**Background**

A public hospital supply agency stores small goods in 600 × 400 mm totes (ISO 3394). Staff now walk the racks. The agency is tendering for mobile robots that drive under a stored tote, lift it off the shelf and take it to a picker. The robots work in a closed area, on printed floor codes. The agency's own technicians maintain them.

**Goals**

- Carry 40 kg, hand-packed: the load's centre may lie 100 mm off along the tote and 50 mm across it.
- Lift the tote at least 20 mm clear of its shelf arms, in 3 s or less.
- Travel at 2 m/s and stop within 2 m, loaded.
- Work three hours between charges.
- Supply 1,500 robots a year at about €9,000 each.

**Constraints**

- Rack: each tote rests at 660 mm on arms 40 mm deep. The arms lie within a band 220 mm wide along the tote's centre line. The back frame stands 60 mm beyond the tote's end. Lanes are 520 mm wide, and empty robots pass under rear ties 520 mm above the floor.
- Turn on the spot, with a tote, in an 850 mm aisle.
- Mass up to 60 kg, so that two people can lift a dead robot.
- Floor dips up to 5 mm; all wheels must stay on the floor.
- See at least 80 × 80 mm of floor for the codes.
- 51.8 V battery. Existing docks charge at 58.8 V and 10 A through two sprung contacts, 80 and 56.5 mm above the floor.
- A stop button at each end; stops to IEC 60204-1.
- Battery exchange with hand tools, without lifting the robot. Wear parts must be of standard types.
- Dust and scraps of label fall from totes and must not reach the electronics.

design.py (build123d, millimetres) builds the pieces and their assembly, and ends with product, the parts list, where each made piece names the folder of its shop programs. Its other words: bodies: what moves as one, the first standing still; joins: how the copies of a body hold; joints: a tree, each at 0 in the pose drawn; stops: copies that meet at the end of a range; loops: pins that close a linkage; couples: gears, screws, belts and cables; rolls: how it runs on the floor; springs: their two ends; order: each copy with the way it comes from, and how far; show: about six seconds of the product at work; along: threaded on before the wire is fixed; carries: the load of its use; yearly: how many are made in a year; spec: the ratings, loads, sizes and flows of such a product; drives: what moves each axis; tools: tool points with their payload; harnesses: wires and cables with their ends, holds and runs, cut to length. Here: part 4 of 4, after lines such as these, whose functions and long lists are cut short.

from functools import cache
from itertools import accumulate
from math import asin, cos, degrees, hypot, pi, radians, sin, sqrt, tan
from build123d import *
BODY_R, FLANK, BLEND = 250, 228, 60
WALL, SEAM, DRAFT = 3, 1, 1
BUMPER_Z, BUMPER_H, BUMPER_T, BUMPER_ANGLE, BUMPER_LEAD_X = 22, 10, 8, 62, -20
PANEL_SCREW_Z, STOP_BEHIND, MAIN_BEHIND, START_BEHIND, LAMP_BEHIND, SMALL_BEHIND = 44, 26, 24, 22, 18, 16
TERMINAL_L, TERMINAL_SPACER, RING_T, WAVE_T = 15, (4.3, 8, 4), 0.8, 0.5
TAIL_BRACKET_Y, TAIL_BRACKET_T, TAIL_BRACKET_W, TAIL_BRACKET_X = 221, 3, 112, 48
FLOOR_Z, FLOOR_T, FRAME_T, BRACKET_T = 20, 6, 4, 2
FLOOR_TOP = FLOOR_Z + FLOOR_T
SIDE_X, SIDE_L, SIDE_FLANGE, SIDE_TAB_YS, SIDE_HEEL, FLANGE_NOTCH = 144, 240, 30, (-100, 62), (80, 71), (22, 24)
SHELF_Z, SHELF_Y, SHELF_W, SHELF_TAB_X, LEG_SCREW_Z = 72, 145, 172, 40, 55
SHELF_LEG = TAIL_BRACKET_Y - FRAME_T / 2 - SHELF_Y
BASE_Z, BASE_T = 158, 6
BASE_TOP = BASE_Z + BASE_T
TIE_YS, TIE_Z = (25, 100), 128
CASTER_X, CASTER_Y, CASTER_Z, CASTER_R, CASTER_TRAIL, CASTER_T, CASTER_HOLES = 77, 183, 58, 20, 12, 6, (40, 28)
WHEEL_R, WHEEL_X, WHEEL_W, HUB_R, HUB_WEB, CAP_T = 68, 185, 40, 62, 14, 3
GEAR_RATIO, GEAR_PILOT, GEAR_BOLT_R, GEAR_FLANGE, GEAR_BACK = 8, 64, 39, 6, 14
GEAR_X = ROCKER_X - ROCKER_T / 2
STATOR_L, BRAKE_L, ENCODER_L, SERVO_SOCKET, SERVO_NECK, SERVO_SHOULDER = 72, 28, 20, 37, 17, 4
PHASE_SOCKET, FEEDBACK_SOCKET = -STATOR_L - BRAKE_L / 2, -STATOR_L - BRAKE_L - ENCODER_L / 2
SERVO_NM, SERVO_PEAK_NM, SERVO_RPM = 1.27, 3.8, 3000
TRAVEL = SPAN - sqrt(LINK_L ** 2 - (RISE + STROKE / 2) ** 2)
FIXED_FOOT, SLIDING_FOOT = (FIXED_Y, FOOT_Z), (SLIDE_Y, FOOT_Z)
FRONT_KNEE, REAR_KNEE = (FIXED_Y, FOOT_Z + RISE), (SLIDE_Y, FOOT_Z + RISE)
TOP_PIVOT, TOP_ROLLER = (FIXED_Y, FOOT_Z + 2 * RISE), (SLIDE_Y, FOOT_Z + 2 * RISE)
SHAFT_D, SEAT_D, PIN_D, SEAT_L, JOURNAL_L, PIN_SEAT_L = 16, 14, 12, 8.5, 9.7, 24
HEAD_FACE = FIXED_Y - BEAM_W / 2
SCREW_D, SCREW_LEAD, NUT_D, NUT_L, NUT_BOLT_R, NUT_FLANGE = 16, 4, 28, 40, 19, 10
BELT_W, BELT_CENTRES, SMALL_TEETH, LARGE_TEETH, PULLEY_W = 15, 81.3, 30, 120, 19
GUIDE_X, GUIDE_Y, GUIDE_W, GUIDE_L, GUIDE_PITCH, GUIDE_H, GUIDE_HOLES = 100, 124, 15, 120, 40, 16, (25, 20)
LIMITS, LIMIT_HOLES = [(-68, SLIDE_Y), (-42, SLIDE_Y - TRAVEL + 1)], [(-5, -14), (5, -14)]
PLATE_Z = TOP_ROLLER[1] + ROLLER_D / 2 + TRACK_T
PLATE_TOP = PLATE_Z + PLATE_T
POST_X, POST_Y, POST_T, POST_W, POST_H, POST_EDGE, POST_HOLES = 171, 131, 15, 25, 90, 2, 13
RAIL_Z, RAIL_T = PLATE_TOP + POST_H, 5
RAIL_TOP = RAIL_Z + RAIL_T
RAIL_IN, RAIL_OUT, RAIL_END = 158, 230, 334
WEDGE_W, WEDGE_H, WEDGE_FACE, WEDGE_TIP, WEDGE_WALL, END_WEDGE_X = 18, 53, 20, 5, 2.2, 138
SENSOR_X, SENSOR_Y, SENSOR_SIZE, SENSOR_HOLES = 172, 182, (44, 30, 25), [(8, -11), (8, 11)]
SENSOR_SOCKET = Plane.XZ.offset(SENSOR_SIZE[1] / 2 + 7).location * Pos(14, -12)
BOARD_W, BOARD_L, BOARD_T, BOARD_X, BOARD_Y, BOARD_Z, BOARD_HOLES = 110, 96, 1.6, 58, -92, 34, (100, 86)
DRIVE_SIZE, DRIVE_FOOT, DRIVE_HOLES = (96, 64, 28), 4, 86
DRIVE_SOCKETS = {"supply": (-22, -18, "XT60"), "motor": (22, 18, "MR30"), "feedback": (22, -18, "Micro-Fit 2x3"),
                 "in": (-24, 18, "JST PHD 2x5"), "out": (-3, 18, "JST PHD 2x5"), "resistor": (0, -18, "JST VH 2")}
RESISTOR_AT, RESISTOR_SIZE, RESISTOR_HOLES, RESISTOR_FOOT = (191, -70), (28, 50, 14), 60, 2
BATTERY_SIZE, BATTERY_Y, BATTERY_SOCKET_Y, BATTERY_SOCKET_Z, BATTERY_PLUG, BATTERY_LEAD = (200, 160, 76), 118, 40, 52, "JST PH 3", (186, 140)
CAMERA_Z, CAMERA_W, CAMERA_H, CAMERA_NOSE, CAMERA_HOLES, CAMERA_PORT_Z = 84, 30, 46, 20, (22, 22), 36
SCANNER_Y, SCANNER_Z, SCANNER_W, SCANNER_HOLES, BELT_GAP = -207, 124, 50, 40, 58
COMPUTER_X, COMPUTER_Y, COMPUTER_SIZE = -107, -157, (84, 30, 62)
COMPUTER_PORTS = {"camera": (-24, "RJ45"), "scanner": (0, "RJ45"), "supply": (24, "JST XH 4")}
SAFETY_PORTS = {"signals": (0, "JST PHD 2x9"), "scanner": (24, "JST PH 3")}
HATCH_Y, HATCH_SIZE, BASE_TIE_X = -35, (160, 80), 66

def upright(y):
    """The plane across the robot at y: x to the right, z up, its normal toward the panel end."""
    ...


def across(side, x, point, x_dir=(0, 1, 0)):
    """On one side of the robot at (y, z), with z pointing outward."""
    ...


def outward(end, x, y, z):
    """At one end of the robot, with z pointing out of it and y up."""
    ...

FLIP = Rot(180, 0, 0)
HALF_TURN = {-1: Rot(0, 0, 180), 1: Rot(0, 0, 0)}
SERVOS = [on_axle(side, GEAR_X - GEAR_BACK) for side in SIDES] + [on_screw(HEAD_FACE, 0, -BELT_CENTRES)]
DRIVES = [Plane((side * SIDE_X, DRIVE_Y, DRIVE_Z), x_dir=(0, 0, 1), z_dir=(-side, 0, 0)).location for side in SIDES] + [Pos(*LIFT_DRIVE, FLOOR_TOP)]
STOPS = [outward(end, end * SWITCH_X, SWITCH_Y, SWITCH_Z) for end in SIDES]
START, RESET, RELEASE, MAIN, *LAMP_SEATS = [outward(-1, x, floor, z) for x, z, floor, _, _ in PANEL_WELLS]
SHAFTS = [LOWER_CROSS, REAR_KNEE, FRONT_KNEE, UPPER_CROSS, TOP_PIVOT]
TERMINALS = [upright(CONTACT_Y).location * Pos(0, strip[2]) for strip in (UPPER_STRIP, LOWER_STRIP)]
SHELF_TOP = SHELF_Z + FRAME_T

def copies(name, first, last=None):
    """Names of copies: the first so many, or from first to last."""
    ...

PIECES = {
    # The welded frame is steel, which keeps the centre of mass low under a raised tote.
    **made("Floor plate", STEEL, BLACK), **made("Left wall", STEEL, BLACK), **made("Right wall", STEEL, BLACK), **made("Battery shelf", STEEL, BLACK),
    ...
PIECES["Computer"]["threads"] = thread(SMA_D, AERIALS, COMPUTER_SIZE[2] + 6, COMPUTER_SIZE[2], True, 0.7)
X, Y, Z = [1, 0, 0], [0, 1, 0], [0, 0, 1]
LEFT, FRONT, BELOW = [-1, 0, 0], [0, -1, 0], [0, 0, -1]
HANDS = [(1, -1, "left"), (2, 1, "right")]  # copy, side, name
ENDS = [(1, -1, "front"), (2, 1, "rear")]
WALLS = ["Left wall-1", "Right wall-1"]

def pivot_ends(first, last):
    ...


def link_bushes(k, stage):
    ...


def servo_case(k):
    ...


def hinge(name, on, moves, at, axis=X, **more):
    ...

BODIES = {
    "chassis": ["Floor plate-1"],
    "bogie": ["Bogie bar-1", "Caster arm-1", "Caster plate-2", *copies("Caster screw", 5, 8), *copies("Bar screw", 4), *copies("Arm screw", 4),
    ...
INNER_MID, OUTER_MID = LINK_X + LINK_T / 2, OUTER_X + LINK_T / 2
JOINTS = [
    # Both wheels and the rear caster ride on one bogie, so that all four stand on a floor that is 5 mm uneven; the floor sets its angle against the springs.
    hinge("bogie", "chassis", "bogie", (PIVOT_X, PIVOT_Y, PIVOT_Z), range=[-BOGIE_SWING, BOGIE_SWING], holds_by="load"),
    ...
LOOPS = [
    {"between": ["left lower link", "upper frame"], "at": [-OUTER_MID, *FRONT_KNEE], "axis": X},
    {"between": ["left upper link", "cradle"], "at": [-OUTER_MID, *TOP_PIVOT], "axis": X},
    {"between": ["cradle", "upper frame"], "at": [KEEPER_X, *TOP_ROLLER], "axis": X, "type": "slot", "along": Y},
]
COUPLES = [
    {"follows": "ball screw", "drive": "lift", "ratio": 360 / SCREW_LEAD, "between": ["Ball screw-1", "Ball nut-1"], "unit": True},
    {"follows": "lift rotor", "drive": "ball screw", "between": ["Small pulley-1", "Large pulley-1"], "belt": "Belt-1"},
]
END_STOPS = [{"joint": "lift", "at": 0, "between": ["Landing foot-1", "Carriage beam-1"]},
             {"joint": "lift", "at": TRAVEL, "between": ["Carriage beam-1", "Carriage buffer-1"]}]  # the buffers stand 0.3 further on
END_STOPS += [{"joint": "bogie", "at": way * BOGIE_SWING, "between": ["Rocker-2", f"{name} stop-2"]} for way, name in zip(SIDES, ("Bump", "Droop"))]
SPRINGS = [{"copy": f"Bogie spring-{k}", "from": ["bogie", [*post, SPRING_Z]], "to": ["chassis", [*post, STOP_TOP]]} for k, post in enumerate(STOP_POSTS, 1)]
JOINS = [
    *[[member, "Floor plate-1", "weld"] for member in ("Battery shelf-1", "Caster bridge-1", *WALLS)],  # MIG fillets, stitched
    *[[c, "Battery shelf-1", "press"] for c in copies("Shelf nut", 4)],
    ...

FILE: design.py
for k, side, hand in HANDS:
    BODIES |= {
        f"{hand} wheel": [f"Wheel hub-{k}", f"Tread-{k}", f"Wheel cap-{k}", f"Gearbox carrier-{k}",
                          *copies("Wheel bolt", 6 * k - 5, 6 * k), *copies("Cap screw", 9 * k - 8, 9 * k)],
        f"{hand} rotor": [f"Servo rotor-{k}", f"Gearbox sun-{k}", f"Clamp screw-{k}"],
        f"{hand} lower link": [f"Link-{4 + k}", *link_bushes(k, 0)],
        f"{hand} upper link": [f"Link-{6 + k}", *link_bushes(k, 1)],
        f"{hand} roller": [f"Roller outer ring-{k}"],
    }
    JOINTS += [
        hinge(f"{hand} wheel", "bogie", f"{hand} wheel", (side * (WHEEL_X + WHEEL_W / 2), 0, WHEEL_R)),
        hinge(f"{hand} rotor", "bogie", f"{hand} rotor", (side * GEAR_X, 0, WHEEL_R)),
        hinge(f"{hand} roller", "upper frame", f"{hand} roller", (side * OUTER_MID, *TOP_ROLLER)),  # the track turns it; no couple
    ]
    LOOPS += [{"between": [f"{hand} lower link", "carriage"], "at": [side * OUTER_MID, *SLIDING_FOOT], "axis": X},
              {"between": [f"{hand} upper link", "lower frame"], "at": [side * OUTER_MID, *REAR_KNEE], "axis": X}]
    COUPLES += [{"follows": f"{hand} rotor", "drive": f"{hand} wheel", "ratio": GEAR_RATIO, "between": [f"Gearbox sun-{k}", f"Gearbox carrier-{k}"], "unit": True}]
    PRESSED = {
        WALLS[k - 1]: copies("Wall nut", 3 * k - 2, 3 * k) + copies("Drive nut", 2 * k - 1, 2 * k),
        f"Pivot block-{k}": copies("Pivot bush", 2 * k - 1, 2 * k), f"Rocker-{k}": [f"Rocker pin-{k}"], f"Stop post-{k}": [f"Droop stop-{k}", f"Bump stop-{k}"],
        "Head beam-1": [f"Beam pin-{k}"], "Carriage beam-1": [f"Beam pin-{k + 2}"], f"Pivot lug-{k}": ["Cross shaft-5"],
        f"Link-{k}": [f"Foot bush-{k}", *copies("Cross shaft", 2)], f"Link-{k + 2}": [*copies("Cross shaft", 3, 4), "Roller shaft-1"],
        f"Link-{k + 4}": link_bushes(k, 0), f"Link-{k + 6}": link_bushes(k, 1),
    }
    JOINS += [[c, seat, "press"] for seat, pressed in PRESSED.items() for c in pressed]
    JOINS += [[f"Tread-{k}", f"Wheel hub-{k}", "overmould"], [f"Gearbox sun-{k}", f"Servo rotor-{k}", "clamp"]]  # the gearbox's keyed clamping hub
for (k, end, name), carrier in zip(ENDS, ("chassis", "bogie")):
    BODIES |= {f"{name} caster": [f"Caster fork-{k}"], f"{name} caster wheels": [f"Caster wheels-{k}"]}
    JOINTS += [hinge(f"{name} swivel", carrier, f"{name} caster", (end * CASTER_X, end * CASTER_Y, CASTER_Z - 9), Z),
               hinge(f"{name} caster wheels", f"{name} caster", f"{name} caster wheels", (end * CASTER_X, end * CASTER_Y + CASTER_TRAIL, CASTER_R))]


# ---------------------------------------------------------------- order of assembly

def put(what, way=None, travel=40):
    return {"put": [what] if isinstance(what, str) else what, **({"from": way, "travel": travel} if way else {})}


def group(name, first, *steps):
    return {"group": name, "steps": [put(first), *steps]}


def wall_steps(k, side, hand):
    return [group(f"{hand} wall", WALLS[k - 1], put(copies("Wall nut", 3 * k - 2, 3 * k), BELOW), put(copies("Drive nut", 2 * k - 1, 2 * k), [side, 0, 0]),
                  *([put(copies("Fuse nut", 2), LEFT)] if side > 0 else [])),
            put(f"@{hand} wall", Z)]


def rocker_steps(k, side, hand):
    out, inner = [side, 0, 0], [-side, 0, 0]
    return [
        group(f"{hand} pivot", f"Pivot block-{k}", put(f"Pivot bush-{2 * k - 1}", LEFT), put(f"Pivot bush-{2 * k}", X)),
        group(f"{hand} drive", f"Rocker-{k}", put(f"Rocker pin-{k}", inner), put([f"Gearbox {part}-{k}" for part in ("case", "sun", "carrier")], inner, 60),
              put(copies("Gearbox screw", 4 * k - 3, 4 * k), inner), put([*servo_case(k), f"Servo rotor-{k}"], inner),
              put(copies("Servo screw", 4 * k - 3, 4 * k), inner, 140), put(f"Clamp screw-{k}", FRONT, 60),
              put(f"@{hand} pivot", inner, 140), *[put(copy, inner, 100) for copy in pivot_ends(16 + k, 16 + k)]),
        put(f"@{hand} drive", out, 220), put(copies("Floor screw", 4 * k - 3, 4 * k), BELOW),
        put(f"Droop stop-{k}", out, 60), put(f"Stop post-{k}", Z, 60), put(f"Floor screw-{8 + k}", BELOW),
        put(f"Bump stop-{k}", Z), put(f"Bogie spring-{k}", Z, 110), put(f"Seat washer-{k}", Z, 60), put(f"Seat screw-{k}", Z),
    ]


def wheel_steps(k, side, hand):
    out = [side, 0, 0]
    return [
        group(f"{hand} wheel", f"Wheel hub-{k}", {"put": [f"Tread-{k}"], "in_place": "poured"}),  # moulded onto the hub
        put(f"@{hand} wheel", out, 50), put(copies("Wheel bolt", 6 * k - 5, 6 * k), out), put(f"Wheel cap-{k}", out), put(copies("Cap screw", 9 * k - 8, 9 * k), out),
    ]


def outer_link_steps(k, stage):
    side, name = 2 * k - 3, f"Link-{4 + k + 2 * stage}"
    return [group(f"bushed {name}", name, put(link_bushes(k, stage), [-side, 0, 0])), put(f"@bushed {name}", [side, 0, 0])]


LIFT_STEPS = [
    put(copies("Base dowel", 2) + copies("Rail dowel", 4) + copies("Shoulder screw", 3, 6), Z), put("Braking resistor-1", BELOW), put(copies("Resistor screw", 2), BELOW),
    *[put([f"Guide rail-{k}", f"Guide block-{k}"], Z) for k in (1, 2)], put([f"Guide rail screw-{k}" for k in (1, 2, 4, 5)], Z),
    {**put(["Guide rail screw-3", "Guide rail screw-6"], Z), "aside": {block: [0, -GUIDE_PITCH, 0] for block in copies("Guide block", 2)}},
    put(copies("Limit switch", 2), Z), put(copies("Limit screw", 4), Z),
    group("head beam", "Head beam-1", put("Beam pin-1", LEFT), put("Beam pin-2", X),
          *[put([f"Thrust inner ring-{k}", f"Thrust outer ring-{k}"], FRONT) for k in (1, 2)],
          *[put(copies(name, 2), Y) for name in ("Stop rod", "Buffer washer", "Carriage buffer")]),
    put("@head beam", Z), put(copies("Head screw", 4), BELOW), put("Motor plate-1", FRONT, 110), put(copies("Motor plate screw", 4), FRONT),
    group("carriage", "Carriage beam-1", put("Beam pin-3", LEFT), put("Beam pin-4", X), put(copies("Flag screw", 2), BELOW)),
    put("@carriage", Z), put(copies("Carriage screw", 8), Z, 60),
    put(["Ball screw-1", "Ball nut-1"], Y, 400), put(copies("Flange screw", 6), Y),  # tightened through the tail block, once both bearings hold the screw
    group("tail block", "Tail block-1", put(["Tail inner ring-1", "Tail outer ring-1"], FRONT)), put("@tail block", Y, 50),
    put(copies("Base dowel", 3, 4), BELOW), put(copies("Tail screw", 2), BELOW),
    put([*servo_case(3), "Servo rotor-3"], Y), put(copies("Servo screw", 9, 12), Y, 140), put(copies("Servo washer", 4), FRONT), put(copies("Servo nut", 4), FRONT),
    put("Pulley spacer-1", FRONT), put("Pulley key-1", X, 10), put("Large pulley-1", FRONT), put("Lock nut-1", FRONT),
    group("belt", "Small pulley-1", {"put": ["Belt-1"], "in_place": "wound"}),  # the endless belt is only hung over the pulley
    put("@belt", FRONT), put("Seat washer-3", FRONT), put("Seat screw-3", FRONT), put("Belt guard-1", FRONT), put(copies("Guard screw", 4), FRONT),
    group("lower frame", "Link-1", put(["Foot bush-1", *copies("Cross shaft", 2)], X)), put("@lower frame", LEFT, 330),
    group("lower link", "Link-2", put("Foot bush-2", LEFT)), put("@lower link", X), *outer_link_steps(1, 0),
    group("upper frame", "Link-3", put([*copies("Cross shaft", 3, 4), "Roller shaft-1"], X), put("Keeper-1", X, 290), put("Keeper-2", X, 60), put("Link-4", X),
          put("Support washer-1", LEFT), put("Support washer-2", X),
          put(["Roller inner ring-1", "Roller outer ring-1"], LEFT), put(["Roller inner ring-2", "Roller outer ring-2"], X)),
    put("@upper frame", X, 330), *outer_link_steps(2, 0), *outer_link_steps(1, 1),
    group("top pivot", "Cross shaft-5", put("Pivot lug-1", LEFT), put("Pivot lug-2", X)), put("@top pivot", X, 330), *outer_link_steps(2, 1),
    *[put(copies(name, 16)[k - 1::2], [side, 0, 0]) for name in ("End washer", "End screw") for k, side, _ in HANDS],
]

ORDER = [
    put("Floor plate-1"), group("shelf", "Battery shelf-1", put(copies("Shelf nut", 4), FRONT)), put("@shelf", Z), put("Caster bridge-1", Z),
    *wall_steps(*HANDS[0]), *wall_steps(*HANDS[1]), put(copies("Board standoff", 8), BELOW), put(copies("Dowel", 2) + copies("Shoulder screw", 2), Z),
    group("camera", "Camera mount-1", put("Floor camera-1", Z), put(copies("Camera screw", 4), BELOW, 70)), put("@camera", Z, 140), put(copies("Mount screw", 4), Z),
    put("Earth strap-1", BELOW), put("Strap screw-1", BELOW),
    put("Servo drive-1", X), put(copies("Drive screw", 2), X), put("Servo drive-2", LEFT), put(copies("Drive screw", 3, 4), LEFT),
    put("Servo drive-3", Z), put(copies("Drive screw", 5, 6), Z),
    *rocker_steps(*HANDS[0]),
    group("bar", "Bogie bar-1", put("Caster arm-1", Z), put(copies("Arm screw", 4), Z)),
    {"put": ["@bar"], "path": [[0, 0, -4], [400, 0, 0]]}, put(copies("Bar screw", 2), Z),
    *rocker_steps(*HANDS[1]), put(copies("Bar screw", 3, 4), Z),
    *[put([f"Caster {part}-{k}" for part in ("plate", "fork", "wheels")], BELOW, 60) for k in (1, 2)], put(copies("Caster screw", 8), BELOW, 70),
    *wheel_steps(*HANDS[0]), *wheel_steps(*HANDS[1]),
    put(["Controller board-1", "Power board-1"], Z, 130), put(copies("Board screw", 8), Z),
    group("front skirt", "Front skirt-1", put("Bumper-1", FRONT)), put("@front skirt", Z), put("Rear skirt-1", Z), put(copies("Skirt screw", 10), Z),
    group("rear stop", "Switch bracket-3", put("Stop cup-2", Y), put("Stop button-2", Y, 70), put("Panel nut-2", FRONT)),
    put("@rear stop", Z), put(copies("Bracket screw", 5, 6), Z),
    group("fuses", "Fuse bracket-1", put(copies("Fuse standoff", 4), FRONT), put("Fuse board-1", Y), put(copies("Board screw", 9, 12), Y)),
    put("@fuses", X, 120), put(copies("Fuse bracket screw", 2), X),
    group("panel", "Control panel-1", put(["Start button-1", "Reset button-1", "Release button-1", "Main switch-1",
                                           *[f"{c} lamp-1" for c in ("Blue", "Red", "Green", "White")]], FRONT, 60),
          put([*copies("Panel nut", 4, 8), *copies("Button nut", 2)], Y), put("Lens-1", Y), put("Light board-1", Y), put(copies("Front lens screw", 2), Y),
          put(copies("Switch bracket", 2), Y), put(copies("Panel screw", 2), Y), put("Stop cup-1", FRONT, 50), put("Stop button-1", FRONT, 70),
          put(["Panel nut-1", "Panel nut-3"], Y)),
    put("@panel", Z, 140), put(copies("Bracket screw", 4), Z),
    group("lift", "Lift base-1", *LIFT_STEPS), put("@lift", Z, 90), put(copies("Base screw", 6), Z),
    group("scanner", "Scanner bracket-1", put("Scanner-1", Z), put(copies("Scanner screw", 2), BELOW)), put("@scanner", Z, 140), put(copies("Bracket screw", 7, 8), Z),
    put(["Computer-1", "Safety controller-1"], Z, 70), put(copies("Computer screw", 4) + copies("Aerial", 2), Z, 70), put(copies("Hood post", 4), Z),
    {"put": ["Hatch lid-1"], "path": [[0, 0, 12], [320, 0, 0]]}, put(copies("Lid screw", 2), Z),
    {"put": ["Front shell-1"], "path": [[0, 0, 62], [0, -260, 0]]}, put(copies("Shell screw", 4), Z),
    put("Hood-1", Z, 150), put(copies("Hood screw", 4), Z), put("Number plate-1", FRONT), put("Number plate-2", Y),
    *[group(f"{hand} foot", f"Landing foot-{k}", put(f"Jam nut-{k}", Z)) for k, _, hand in HANDS],
    group("cradle", "Top plate-1", put(copies("Roller track", 2), BELOW), put(copies("Track screw", 4), Z), put(copies("Track nut", 4), BELOW),
          put("@left foot", BELOW), put("@right foot", BELOW),
          put(copies("Dome nut", 2) + copies("Post", 4), Z), put(copies("Post screw", 8), BELOW)),
    put("@cradle", Z, 110), put(copies("Plate screw", 8), Z),
    *[step for k, _, hand in HANDS for step in (
        group(f"{hand} rail", f"Rail-{k}", put([*copies("End guide", 2 * k - 1, 2 * k), f"Side guide-{k}"], Z),
              put([*copies("Guide screw", 6 * k - 5, 6 * k), f"Tote sensor-{k}"], BELOW), put(copies("Sensor screw", 2 * k - 1, 2 * k), Z)),
        put(f"@{hand} rail", Z))],
    put(copies("Rail screw", 8), Z),
    # Battery, contacts and rear shell go in last, from the rear; in service they come out so, by six screws, with the lift down.
    # The shell alone, by its two screws, uncovers the fuses, the battery's plug and the rescue socket.
    put("Battery-1", Y, 220), put(copies("Battery screw", 2), Y),
    *[group(f"{name} strip".lower(), f"{name} strip-1", put(f"Terminal stud-{k}", Y)) for k, name in enumerate(("Upper", "Lower"), 1)],
    group("contacts", "Contact block-1", put("@upper strip", Y), put("@lower strip", Y), put(copies("Strip screw", 4), Y), put(copies("Strip nut", 4), FRONT)),
    group("tail", "Contact bracket-1", put(copies("Lens standoff", 2), FRONT), put("@contacts", Y), put(copies("Panel screw", 3, 4), FRONT),
          *[put(copies(f"Terminal {part}", 2), FRONT) for part in ("spacer", "washer", "nut")],
          put("Light board-2", Y), put("Lens-2", Y), put(copies("Rear lens screw", 2), Y)),
    put("@tail", Y), put(copies("Leg screw", 2), Y), put("Rear shell-1", Y, 260), put(copies("Lock screw", 2), Y),
]


# ---------------------------------------------------------------- wiring

# Nets of the signal plugs, from pin 1 onward
AUX_24V, PANEL_24V, SENSOR_24V, DRIVE_24V = "+24V_AUX", "+24V_PANEL", "+24V_SENSORS", "+24V_DRIVES"
CAN_PINS, LIGHT_PINS, COMPUTER_PINS = ["CAN_H", "CAN_L", "GND"], [PANEL_24V, "BAR_GREEN", "BAR_BLUE"], ["+24V", "GND", "CAN_H", "CAN_L"]
BUS_PINS = [*CAN_PINS, "RUN_A", "RUN_B", "GND", "RELEASE", "STO_A", "STO_B", DRIVE_24V]  # in travel, no pin beside a RUN line carries 24 V
LINK_PINS = ["+24V", AUX_24V, "GND", "POWER", "DRIVE_ON", "PRECHARGE", "CHARGE", "DRIVE_VOLTS", "DOCK_VOLTS", "RELEASE"]
FEED_PINS = ["SWITCH", "+24V", "CHARGE_COIL", "DOCK_VOLTS", "RELEASE"]
FRONT_STOP_PINS, REAR_STOP_PINS = ["PULSE_A", "CHAIN_A", "PULSE_B", "CHAIN_B"], ["CHAIN_A", "STOP_A", "CHAIN_B", "STOP_B"]
EDGE_PINS, FIELD_PINS = ["EDGE", "EDGE_RETURN"], ["FIELD_A", "FIELD_COMMON", "FIELD_B"]
SAFETY_PINS = ["+24V", "ALIVE", "PULSE_A", "STOP_A", "PULSE_B", "STOP_B", *EDGE_PINS, "GND", "RUN_A", "RUN_B", "GND", "RESET", "RELEASE",
               "STO_A", "GND", "POWER", "STO_B"]
PANEL_UNITS = {"Start button-1": [PANEL_24V, "START", PANEL_24V, "LAMP_START"],
               **{f"{c} lamp-1": [PANEL_24V, f"LAMP_{c.upper()}"] for c in ("Blue", "Red", "Green", "White")},
               "Reset button-1": [PANEL_24V, "RESET"], "Release button-1": [PANEL_24V, "RELEASE_KEY"], "Light board-1": LIGHT_PINS}
PANEL_PINS = [net for nets in PANEL_UNITS.values() for net in nets]
LIMIT_PINS = [SENSOR_24V, "GND", "LIFT_LOW", SENSOR_24V, "GND", "LIFT_HIGH"]
TOTE_PINS = [SENSOR_24V, "GND", "TOTE_LEFT", SENSOR_24V, "GND", "TOTE_RIGHT"]
M8_CONTACTS = (1, 3, 4)  # supply, 0 V and output, IEC 61076-2-104

PHASES, FEEDBACK = ["U", "V", "W"], ["5V", "0V", "DATA+", "DATA-", "BRAKE+", "BRAKE-"]
COLOURS = {**dict.fromkeys(("+24V", AUX_24V, PANEL_24V, SENSOR_24V, DRIVE_24V), "red"), "GND": "black", "CAN_H": "yellow", "CAN_L": "green"}
SIGNAL_COLOURS = ["white", "brown", "blue", "grey", "orange", "violet", "pink"]


def rounded(vector):
    return [round(v, 2) + 0 for v in vector]


def socket(copy, place, by, **more):
    """An end on a bought unit: the place's origin is the socket's mouth, its z the way out, its x the row of pins."""
    mouth = Plane(place)
    return {"on": copy, "by": by, "at": rounded(mouth.origin), "out": rounded(mouth.z_dir), "row": rounded(mouth.x_dir), **more}


def control_plug(number):
    return {"board": "Controller board-1", "ref": f"J{number}"}


def power_plug(number):
    return {"board": "Power board-1", "ref": f"J{number}"}


def fuse_plug(number, **more):
    return {"board": "Fuse board-1", "ref": f"J{number}", **more}


def drive_plug(k, name):
    x, y, by = DRIVE_SOCKETS[name]
    return socket(f"Servo drive-{k}", DRIVES[k - 1] * Pos(x, y, DRIVE_SIZE[2]), by)


def servo_plug(k, part, z, by):
    return socket(f"Servo {part}-{k}", SERVOS[k - 1] * Pos(SERVO_SOCKET, 0, z) * Plane.YZ.location, by)


def battery_end(side, point, by, **more):
    return socket("Battery-1", across(side, BATTERY_SIZE[0] / 2, point, Z), by, **more)


def computer_plug(name):
    x, by = COMPUTER_PORTS[name]
    return socket("Computer-1", Pos(COMPUTER_X + x, COMPUTER_Y, BASE_TOP) * FLIP, by)


def safety_plug(name):
    x, by = SAFETY_PORTS[name]
    return socket("Safety controller-1", Pos(x - COMPUTER_X, COMPUTER_Y, BASE_TOP) * FLIP, by)


def cradle_plug(out, mate, **more):
    """A half of the latching pair at which the cradle comes off; it lies under the front part of the top plate."""
    return {"by": "JST SM 6", "at": rounded((CRADLE_PLUG_X, -152, PLATE_Z - 4)), "out": out, "row": X, "mates": mate, "body": "cradle", **more}


def terminal(k, angle):
    """A ring between a charging stud's spacer and its spring washer."""
    return {"on": f"Terminal stud-{k}", "by": "ring M4", "at": rounded((TERMINALS[k - 1] * Pos(0, 0, TERMINAL_SPACER[2])).position),
            "out": rounded((cos(radians(angle)), 0, sin(radians(angle)))), "row": FRONT}


def panel_plug(copy, seat, behind, by):
    return socket(copy, seat * Pos(0, 0, -behind) * FLIP, by, keyed="sleeve with the unit's name")


def wall_tie(k, y, d):
    return {"tie": WALLS[k - 1], "at": [(2 * k - 3) * (SIDE_X - d / 2), y, TIE_Z], "along": Y}


def wall_ties(k, d):
    return {name: wall_tie(k, y, d) for name, y in zip(("front", "rear"), TIE_YS)}


def wall_pads(k, d):
    """Two mounts above the wall's ties."""
    return {name: pad(WALLS[k - 1], ((2 * k - 3) * (SIDE_X - d / 2), y, TIE_Z + 16), Y) for name, y in zip(("front", "rear"), TIE_YS)}


def shaft_tie(k, way):
    y, z = SHAFTS[k - 1]
    return {"tie": f"Cross shaft-{k}", "at": rounded((-BASE_TIE_X, y + way * (SHAFT_D / 2 + 2.2), z)), "along": X}


def pad(copy, at, along, **more):
    """A self-adhesive mount."""
    return {"by": "tape", "on": copy, "at": rounded(at), "along": along, **more}

def wires(nets, size, amps, to="far", first=1, contacts=range(1, 21)):
    """Wires from a run of pins at the near end to the contacts of another."""
    return [[net, f"near.{first + k}", f"{to}.{contacts[k]}", f"{size} {COLOURS.get(net, SIGNAL_COLOURS[(first + k) % 7])}", amps] for k, net in enumerate(nets)]


def poles(net, size, amps, minus="far.1", plus="far.2"):
    return [["GND", "near.1", minus, f"{size} black", amps], [net, "near.2", plus, f"{size} red", amps]]


def lead(name, after, near_end, far_end, way, cover=None, **conductors):
    """A harness without branches; its way is the free length, then the points that it is led through."""
    run = ["near", *way, "far"]
    return {"name": name, "after": after, "ends": {"near": near_end, "far": far_end}, "runs": [{"via": run, "cover": cover} if cover else run], **conductors}


def axis_leads(k, name, outlet, after, supply, phases, feedback):
    tag, sleeve_mark = name.upper(), {"keyed": f"sleeve with the axis number {k}"}
    holds = [{"base": pad("Lift base-1", (x, -105, BASE_Z - d / 2), Y)} if "base" in phases else {} for x, d in ((72, 7), (88, 4.4))]
    return [
        lead(f"{name} supply", BOARDS_IN, power_plug(outlet), drive_plug(k, "supply"), supply, wires=poles("DRIVE", "AWG12 silicone", 10)),
        lead(f"{name} motor", after, drive_plug(k, "motor") | sleeve_mark, servo_plug(k, "brake", PHASE_SOCKET, "MR30") | sleeve_mark,
             phases, "braid", holds=holds[0], wires=wires([f"{tag}_{net}" for net in PHASES], "AWG16 silicone", 10)),
        lead(f"{name} feedback", after, drive_plug(k, "feedback") | sleeve_mark, servo_plug(k, "encoder", FEEDBACK_SOCKET, "Micro-Fit 2x3") | sleeve_mark,
             feedback, "twisted", holds=holds[1], wires=wires([f"{tag}_{net}" for net in FEEDBACK], "AWG24 flex", 0.4)),
    ]


CAN_WIRES, PATCH_CABLE = wires(CAN_PINS, "AWG26", 0.1), [{"kind": "Cat6", "d": 3.8, "from": "near", "to": "far", "amps": 0.1}]
BOARDS_IN, PANEL_IN, LIFT_IN, BATTERY_IN, TAIL_IN = "Board screw-1", "Bracket screw-1", "Base screw-1", "Battery screw-1", "Leg screw-1"
COMPUTER_IN, PLATE_ON, RAILS_ON = "Computer screw-1", "Plate screw-1", "Rail screw-1"
BASE_BAR_Y, UNDER_PLATE, CRADLE_PLUG_X = HATCH_Y - HATCH_SIZE[1] / 2 - 4, PLATE_Z - 1.6, -90
BUS_MARK = {"keyed": "blue housing"}
# The lift's lead crosses the two pairs over, so that the instant pair takes its torque off.
LIFT_INPUTS = {"RUN_A": "STO_A", "RUN_B": "STO_B", "STO_A": "RUN_A", "STO_B": "RUN_B"}
LIFT_BUS = [[f"{net}>{LIFT_INPUTS[net]}", start, f"far.{BUS_PINS.index(LIFT_INPUTS[net]) + 1}", *wire] if net in LIFT_INPUTS else [net, start, end, *wire]
            for net, start, end, *wire in wires(BUS_PINS, "AWG26", 0.1) if net != "RELEASE"]
PANEL_ENDS = dict(zip(["start", "blue", "red", "green", "white", "reset", "release", "bar"], PANEL_UNITS))

# Rails; the three plug-in fuses are 80 V blade fuses that break 1000 A, on the fuse board behind the rear shell
#   PACK    51.8 V, 25 A fuse   battery, fuse board, power board. Two drives run at once (21 A with the logic), as the wheels stand or creep while the lift runs;
#                               every lead and plug behind the fuse (AWG12 silicone, XT60) bears the 28 A that it holds without end
#   DRIVE   51.8 V, 10 A each   through DC contactor K1 (relay K2 switches the precharge); an XT60 for each servo drive
#   DOCK    58.8 V, 10 A        charging strips, through a 15 A fuse and the fuse board's DC relay
#   +24V    24 V, 1.4 A of 1.7  converter fed by pack or dock, behind a 3 A fuse and the main switch; a 2 A fuse, then resettable ones for the sensors
#                               and for the drives' logic and encoders, which stay on through every stop
#   AUX     24 V, 0.75 of 0.83  a second converter, fed likewise, and a resettable fuse: lamps, light bars and the release button
#   +3V3    3.3 V, 0.5 A        converter on the controller; the computer feeds camera and scanner over Ethernet
#   RELEASE 24 V, 0.6 A         the wheel brakes: from the latching release button or, on a dead robot, from a hand-held pack in the fuse board's rescue socket
# Loads and inputs
#   wheel and lift motors      servo drives 1, 2 and 3 (10 A, 30 A peak), by the Left, Right and Lift motor leads
#   their encoders and brakes  the same drives' encoder ports and 24 V brake outputs, by the feedback leads
#   braking resistor           the chopper of drive 3, which holds DRIVE under 63 V when the pack is full
#   drives, battery, computer  the controller's CAN port, by Bus left, Bus right, Bus lift, Battery CAN and the Computer lead
#   stop buttons, bumper       the safety controller, by Front stop, Tail, Bumper and Safety; the scanner's field by Scanner field
#   release button, socket     by Panel, or by Logic feed and Board link; then Bus left and Bus right. The safety controller sees it and keeps torque off
#   lamps, light bars, buttons the controller's transistors and inputs, by Panel and Tail
#   limits, tote sensors       the controller's inputs, by Lift limits, Scissor and Tote sensors
# Stops, IEC 60204-1. Each drops RUN_A and RUN_B, which takes the lift's torque off and closes its brake at once (category 0).
#   scanner's field            the wheels ramp down at 1.5 m/s2, watched by their drives; STO_A and STO_B follow after 2 s (category 1); K1 stays shut
#   stop button, missed ALIVE  the same, and POWER drops with STO, so that K1 and K2 open
#   bumper                     STO and POWER drop at once as well, and the wheel brakes close (category 0)
# In travel the drives ramp at 1 m/s2; with the lift up the robot only creeps, at 0.3 m/s and 0.5 m/s2.
HARNESSES = [
    lead("Board link", BOARDS_IN, control_plug(1), power_plug(7), [55, [0, BOARD_Y, 60]],
         wires=wires(LINK_PINS[:3], "AWG22", 2.2) + wires(LINK_PINS, "AWG24", 0.6)[3:]),
    *axis_leads(1, "Left", 2, BOARDS_IN, [160, [8, -118, 74], [-40, -92, 70], [-84, -68, 73]], [110, [-74, -92, 104], [-67, -72, 73]],
                [125, [-62, -72, 114], [-44, -76, 88]]),
    *axis_leads(2, "Right", 3, BOARDS_IN, [88, [54, -116, 80], [84, -103, 76]], [95, [80, -72, 110], [68, -74, 84]], [135, [64, -100, 110], [44, -80, 80]]),
    *axis_leads(3, "Lift", 4, LIFT_IN, [112, [66, -148, 84], [46, -182, 90]], [120, [80, -150, 120], "base", 90, [70, -62, 130]],
                [150, [88, -180, 120], "base", 115, [80, -42, 135]]),
    lead("Resistor", LIFT_IN, drive_plug(3, "resistor"),
         socket("Braking resistor-1", upright(RESISTOR_AT[1] - RESISTOR_SIZE[1] / 2).location * Pos(RESISTOR_AT[0] - 8, BASE_Z - 9), "lead", pitch=3),
         [170, [72, -200, 92], [125, -180, 122], "base", 65, [178, -128, 150]], "twisted", wires=wires(["CHOPPER+", "CHOPPER-"], "AWG18 silicone", 2.2),
         holds={"base": pad("Lift base-1", (160, -148, BASE_Z - 2.5), rounded(Vector(1, 1).normalized()))}),
    lead("Bus left", BOARDS_IN, control_plug(2) | BUS_MARK, drive_plug(1, "in") | BUS_MARK, [50, [-93, -101, 68]], "twisted", wires=wires(BUS_PINS, "AWG26", 0.6)),
    lead("Bus right", BOARDS_IN, drive_plug(1, "out") | BUS_MARK, drive_plug(2, "in") | BUS_MARK,
         [125, [-60, -122, 88], "plate", 150, [48, -112, 84], [88, -68, 74]], "twisted", wires=wires(BUS_PINS, "AWG26", 0.3),
         holds={"plate": pad("Motor plate-1", (0, HEAD_FACE + 1.7, 85), X, after=LIFT_IN)}),
    lead("Bus lift", BOARDS_IN, drive_plug(2, "out") | BUS_MARK, drive_plug(3, "in") | BUS_MARK, [150, [96, -84, 92], [72, -140, 84], [46, -160, 72]], "twisted",
         wires=LIFT_BUS),
    lead("Bumper", "Skirt screw-1", control_plug(10), socket("Bumper-1", outward(1, BUMPER_LEAD_X, -BODY_R, BUMPER_Z + 7.5), "lead", pitch=1.2),
         [94, [-8, -134, 56], [-8, -156, 36], "floor", 62], "twisted", wires=wires(EDGE_PINS, "AWG26", 0.1),
         holds={"floor": pad("Floor plate-1", (-12, -190, FLOOR_TOP + 1.3), Y)}),
    lead("Front stop", PANEL_IN, control_plug(6), panel_plug("Stop button-1", STOPS[0], STOP_BEHIND - WALL, "JST PH 4"),
         [88, [-112, -132, 68], [-142, -132, 75]], "sleeve", wires=wires(FRONT_STOP_PINS, "AWG24", 0.1)),
    lead("Main switch", PANEL_IN, power_plug(6), panel_plug("Main switch-1", MAIN, MAIN_BEHIND, "JST XH 2"), [90, [112, -133, 68], [142, -131, 75]], "twisted",
         wires=wires(["SWITCH", "SWITCHED"], "AWG22", 1.3)),
    {"name": "Panel", "after": PANEL_IN,
     "ends": {"near": control_plug(5), "start": panel_plug("Start button-1", START, START_BEHIND, "JST PH 4"),
              **{end: panel_plug(PANEL_ENDS[end], seat, SMALL_BEHIND, "JST ZH 2") for end, seat in (("reset", RESET), ("release", RELEASE))},
              **{end: panel_plug(PANEL_ENDS[end], seat, LAMP_BEHIND, "JST PH 2") for end, seat in zip(("blue", "red", "green", "white"), LAMP_SEATS)},
              "bar": {"board": "Light board-1", "ref": "J1"}},
     "holds": {"bridge": pad("Caster bridge-1", (-45, -176, CASTER_Z + FRAME_T + 3.2), Y), "left": {"at": [-24, -202, 72], "along": X},
               "right": {"at": [4, -205, 76], "along": X}, "buttons": {"at": [92, -180, 80], "along": rounded(Vector(1, 1).normalized())}},
     "runs": [{"via": ["near", 65, [-28, -146, 66], "bridge", 36, "left", 30, "right", 105, [60, -210, 74], "buttons"], "cover": "tape"},
              ["bridge", 100, [-66, -192, 70], [-100, -170, 75], "start"], ["bridge", 53, "blue"], ["left", 30, "red"], ["left", 50, [-4, -202, 56], "bar"],
              ["right", 26, "green"], ["right", 50, "white"], ["buttons", 40, [106, -176, 80], "reset"], ["buttons", 60, [116, -166, 80], "release"]],
     "wires": [wire for (end, copy), first in zip(PANEL_ENDS.items(), accumulate(map(len, PANEL_UNITS.values()), initial=1))
               for wire in wires(PANEL_UNITS[copy], "AWG26", 0.6 if end == "release" else 0.05, end, first)]},
    {"name": "Tail", "after": PANEL_IN,
     "ends": {"near": control_plug(7), "bar": {"board": "Light board-2", "ref": "J1"},
              "stop": panel_plug("Stop button-2", STOPS[1], STOP_BEHIND - WALL, "JST PH 4")},
     "holds": {**wall_ties(1, 5), **{f"{hand} leg": pad("Battery shelf-1", (side * 60, SHELF_Y - SHELF_LEG - FRAME_T - 0.1, 50), X) for _, side, hand in HANDS},
               "aisle": pad(WALLS[1], (SIDE_X - 2.1, 100, 85), Y), "corner": pad("Lift base-1", (-125, 178, BASE_Z - 1.8), Y, after=LIFT_IN)},
     "runs": [{"via": ["near", 150, [-98, -48, 95], [-125, -15, 124], "front", 76, "rear", 88, "corner", 170, [-90, 210, 130], [-14, 206, 120], "bar"], "cover": "tape"},
              {"via": ["front", 145, [-132, 46, 104], [-104, 60, 58], "left leg", 121, "right leg", 125, [104, 60, 58], [132, 68, 80], "aisle",
                       58, [148, 128, 77], "stop"], "cover": "tape"}],
     "wires": wires(LIGHT_PINS, "AWG24", 0.05, "bar") + wires(REAR_STOP_PINS, "AWG24", 0.1, "stop", 4)},
    {"name": "Contacts", "after": "Terminal spacer-1",
     "ends": {"near": fuse_plug(3, after=TAIL_IN), "plus": terminal(1, 20), "minus": terminal(2, 45)},
     "holds": {"bracket": pad("Contact bracket-1", (44, TAIL_BRACKET_Y - 3.3, 98), X)},
     "runs": [{"via": ["near", 135, [120, 186, 101], [92, 212, 99], "bracket"], "cover": "braid"},
              ["bracket", 45, [22, 222, 91], "plus"], ["bracket", 58, [20, 222, 84], [14, 229, 73], "minus"]],
     "wires": poles("DOCK", "AWG16 silicone", 10, "minus.1", "plus.1")},
    lead("Battery", BATTERY_IN, fuse_plug(1), battery_end(1, BATTERY_LEAD, "lead", pitch=6), [72, [130, 184, 134]], wires=poles("PACK", "AWG12 silicone", 28)),
    lead("Power feed", PANEL_IN, power_plug(1), fuse_plug(2), [150, [88, -50, 100], [118, -18, 124], "front", 90],
         holds={"front": wall_tie(2, TIE_YS[0], 9.2)}, wires=poles("FUSED", "AWG12 silicone", 28)),
    lead("Logic feed", PANEL_IN, power_plug(5), fuse_plug(4), [180, [104, -52, 110], [125, -15, 143], "front", 110, [136, 70, 120]], "braid",
         holds={"front": wall_pads(2, 5.2)["front"]}, wires=wires(FEED_PINS, "AWG22", 1.3)),
    lead("Battery CAN", PANEL_IN, control_plug(3), battery_end(-1, (BATTERY_Y + BATTERY_SOCKET_Y, SHELF_TOP + BATTERY_SOCKET_Z), BATTERY_PLUG, after=BATTERY_IN),
         [180, [-82, -46, 104], [-120, -12, 142], "front", 76, "rear", 88, [-122, 146, 130]], "twisted", holds=wall_pads(1, 2.6), wires=CAN_WIRES),
    {"name": "Lift limits", "after": LIFT_IN,
     "ends": {"near": control_plug(8), **{end: socket(f"Limit switch-{k}", upright(y - 22).location * Pos(x, BASE_TOP + 4), "lead", pitch=1.2)
                                          for end, k, (x, y) in zip(("low", "high"), (1, 2), LIMITS)}},
     "holds": {"base": pad("Lift base-1", (-58, 24, BASE_TOP + 2), Y), "under": pad("Lift base-1", (-62, 100, BASE_TOP + 1.6), Y)},
     "runs": [{"via": ["near", 175, [-55, -50, 110], [-58, -6, 156], "base", 77, "under", 37, "low"], "cover": "sleeve"}, {"via": ["base", 49, "high"], "cover": "sleeve"}],
     "wires": wires(LIMIT_PINS[:3], "AWG26", 0.05, "low") + wires(LIMIT_PINS[3:], "AWG26", 0.05, "high", 4)},
    # It crosses each scissor joint along the shaft, and runs from shaft to shaft in a U whose span never changes.
    lead("Scissor", LIFT_IN, control_plug(9), cradle_plug(Y, "Tote sensors.near", after=PLATE_ON),
         [165, [-70, -66, 100], [-42, -66, 155], "base", 175, [-110, -40, 195], "lower cross", 175, [-25, -49, 236], "knee",
          170, [-107, -49, 261], "upper cross", 175, [-25, -49, 285], "top", 58, [CRADLE_PLUG_X, -120, 310]], "braid", wires=wires(TOTE_PINS, "AWG26 flex", 0.05),
         holds={"base": {"tie": "Lift base-1", "at": [-BASE_TIE_X, BASE_BAR_Y, BASE_TOP + 2], "along": X},
                "lower cross": shaft_tie(1, -1), "knee": shaft_tie(3, 1), "upper cross": shaft_tie(4, -1), "top": shaft_tie(5, 1)}),
    {"name": "Tote sensors", "after": PLATE_ON,
     "ends": {"near": cradle_plug(FRONT, "Scissor.far"),
              **{hand: socket(f"Tote sensor-{k}", HALF_TURN[side] * Pos(SENSOR_X, SENSOR_Y, RAIL_Z) * SENSOR_SOCKET, "M8 3", after=RAILS_ON) for k, side, hand in HANDS}},
     "holds": {"fork": pad("Top plate-1", (CRADLE_PLUG_X, -184, UNDER_PLATE - 0.5), Y), "middle": pad("Top plate-1", (20, -190, UNDER_PLATE), X),
               **{f"{name} rail": pad("Rail-2", (186, end * 60, RAIL_Z - 1.6), Y, after=RAILS_ON) for _, end, name in ENDS},
               **{f"{hand} plate": pad("Top plate-1", (side * 145, -176, UNDER_PLATE), rounded(Vector(side, 1).normalized())) for _, side, hand in HANDS},
               **{f"{hand} post": {"tie": f"Post-{2 * k - 1}", "at": rounded((side * (POST_X + POST_T / 2 + 1.5), -POST_Y, PLATE_TOP + 38)), "along": Z}
                  for k, side, hand in HANDS}},
     "runs": [{"via": ["near", 21, "fork"], "cover": "braid"},
              {"via": ["fork", 80, [-108, -203, UNDER_PLATE - 1], "left plate", 90, [-176, -157, 322], "left post", 55, [-184, -116, 384], "left"], "cover": "braid"},
              {"via": ["fork", 130, [-70, -203, UNDER_PLATE - 1], "middle", 130, "right plate", 90, [176, -157, 322], "right post", 108, [184, -112, 400],
                       "front rail", 121, "rear rail", 72, "right"], "cover": "braid"}],
     "wires": wires(TOTE_PINS[:3], "AWG26 flex", 0.05, "left", 1, M8_CONTACTS) + wires(TOTE_PINS[3:], "AWG26 flex", 0.05, "right", 4, M8_CONTACTS)},
    lead("Computer", COMPUTER_IN, control_plug(4), computer_plug("supply"), [126, [-76, -145, 100]], "twisted", wires=wires(COMPUTER_PINS, "AWG24", 0.7)),
    lead("Safety", COMPUTER_IN, control_plug(11), safety_plug("signals"), [80, [-42, -134, 72], "plate", 158, [60, -132, 96], [102, -150, 126]], "sleeve",
         holds={"plate": pad("Motor plate-1", (0, HEAD_FACE + 2.6, 79), X)}, wires=wires(SAFETY_PINS, "AWG26", 0.3)),
    lead("Scanner field", COMPUTER_IN, socket("Scanner-1", across(1, SCANNER_W / 2, (SCANNER_Y - 14, SCANNER_Z + 10)), "lead", pitch=1.2), safety_plug("scanner"),
         [155, [72, -218, 134], [124, -172, 138]], "sleeve", wires=wires(FIELD_PINS, "AWG26", 0.05)),
    lead("Camera", COMPUTER_IN, socket("Floor camera-1", across(-1, CAMERA_W / 2, (0, CAMERA_Z + CAMERA_PORT_Z)), "RJ45"), computer_plug("camera"),
         [115, [-74, -14, 126], "base", 160, [-104, -120, 112], [-124, -146, 102]], cables=PATCH_CABLE, holds={"base": pad("Lift base-1", (-90, -70, BASE_Z - 2), Y)}),
    lead("Scanner", COMPUTER_IN, socket("Scanner-1", across(-1, SCANNER_W / 2, (SCANNER_Y, SCANNER_Z + 10)), "lead"), computer_plug("scanner"),
         [140, [-64, -203, 124], [-99, -180, 108]], cables=PATCH_CABLE),
]

# ---------------------------------------------------------------- the product

THRUST_PER_NM = LARGE_TEETH / SMALL_TEETH * 2 * pi * 0.9 * 1000 / SCREW_LEAD
THRUST_LIMIT = 10000  # N, set by the lift drive's current limit

product = {
    "name": "Tote-lifting mobile robot",
    "yearly": 1500,
    "pieces": PIECES,
    "bodies": BODIES,
    "joins": JOINS,
    "joints": JOINTS,
    "loops": LOOPS,
    "couples": COUPLES,
    "stops": END_STOPS,
    "springs": SPRINGS,
    "drives": [
        *[{"joint": f"{hand} wheel", "by": [f"Servo stator-{k}", f"Servo rotor-{k}"], "rated": round(0.95 * GEAR_RATIO * SERVO_NM, 1),
           "peak": round(0.95 * GEAR_RATIO * SERVO_PEAK_NM, 1), "speed": 6 * SERVO_RPM / GEAR_RATIO, "brake": True} for k, _, hand in HANDS],
        {"joint": "lift", "by": ["Servo stator-3", "Servo rotor-3"], "rated": round(SERVO_NM * THRUST_PER_NM, -2), "peak": THRUST_LIMIT,
         "speed": SERVO_RPM / 60 * SMALL_TEETH / LARGE_TEETH * SCREW_LEAD, "brake": True},
    ],
    "tools": [{"on": "Top plate-1", "at": [0, 0, RAIL_TOP], "payload_kg": 40}],
    "carries": [{"on": copies("Rail", 2), "newtons": 400}],
    "rolls": {"along": FRONT, "wheels": [["left wheel", "Tread-1"], ["right wheel", "Tread-2"],
                                         ["front caster wheels", "Caster wheels-1"], ["rear caster wheels", "Caster wheels-2"]]},
    "harnesses": HARNESSES,
    "order": ORDER,
    "show": [{"light": True, "seconds": 0.4}, {"move": {"roll": 600}, "seconds": 1.4}, {"move": {"lift": TRAVEL}, "seconds": 1.8},
             {"move": {"roll": 0}, "seconds": 1.4}, {"move": {"lift": 0}, "seconds": 1.6}],
    "spec": {"size": [2 * RAIL_OUT, 2 * RAIL_END, RAIL_TOP + WEDGE_H], "grams": 50000, "volts": 51.8},
}
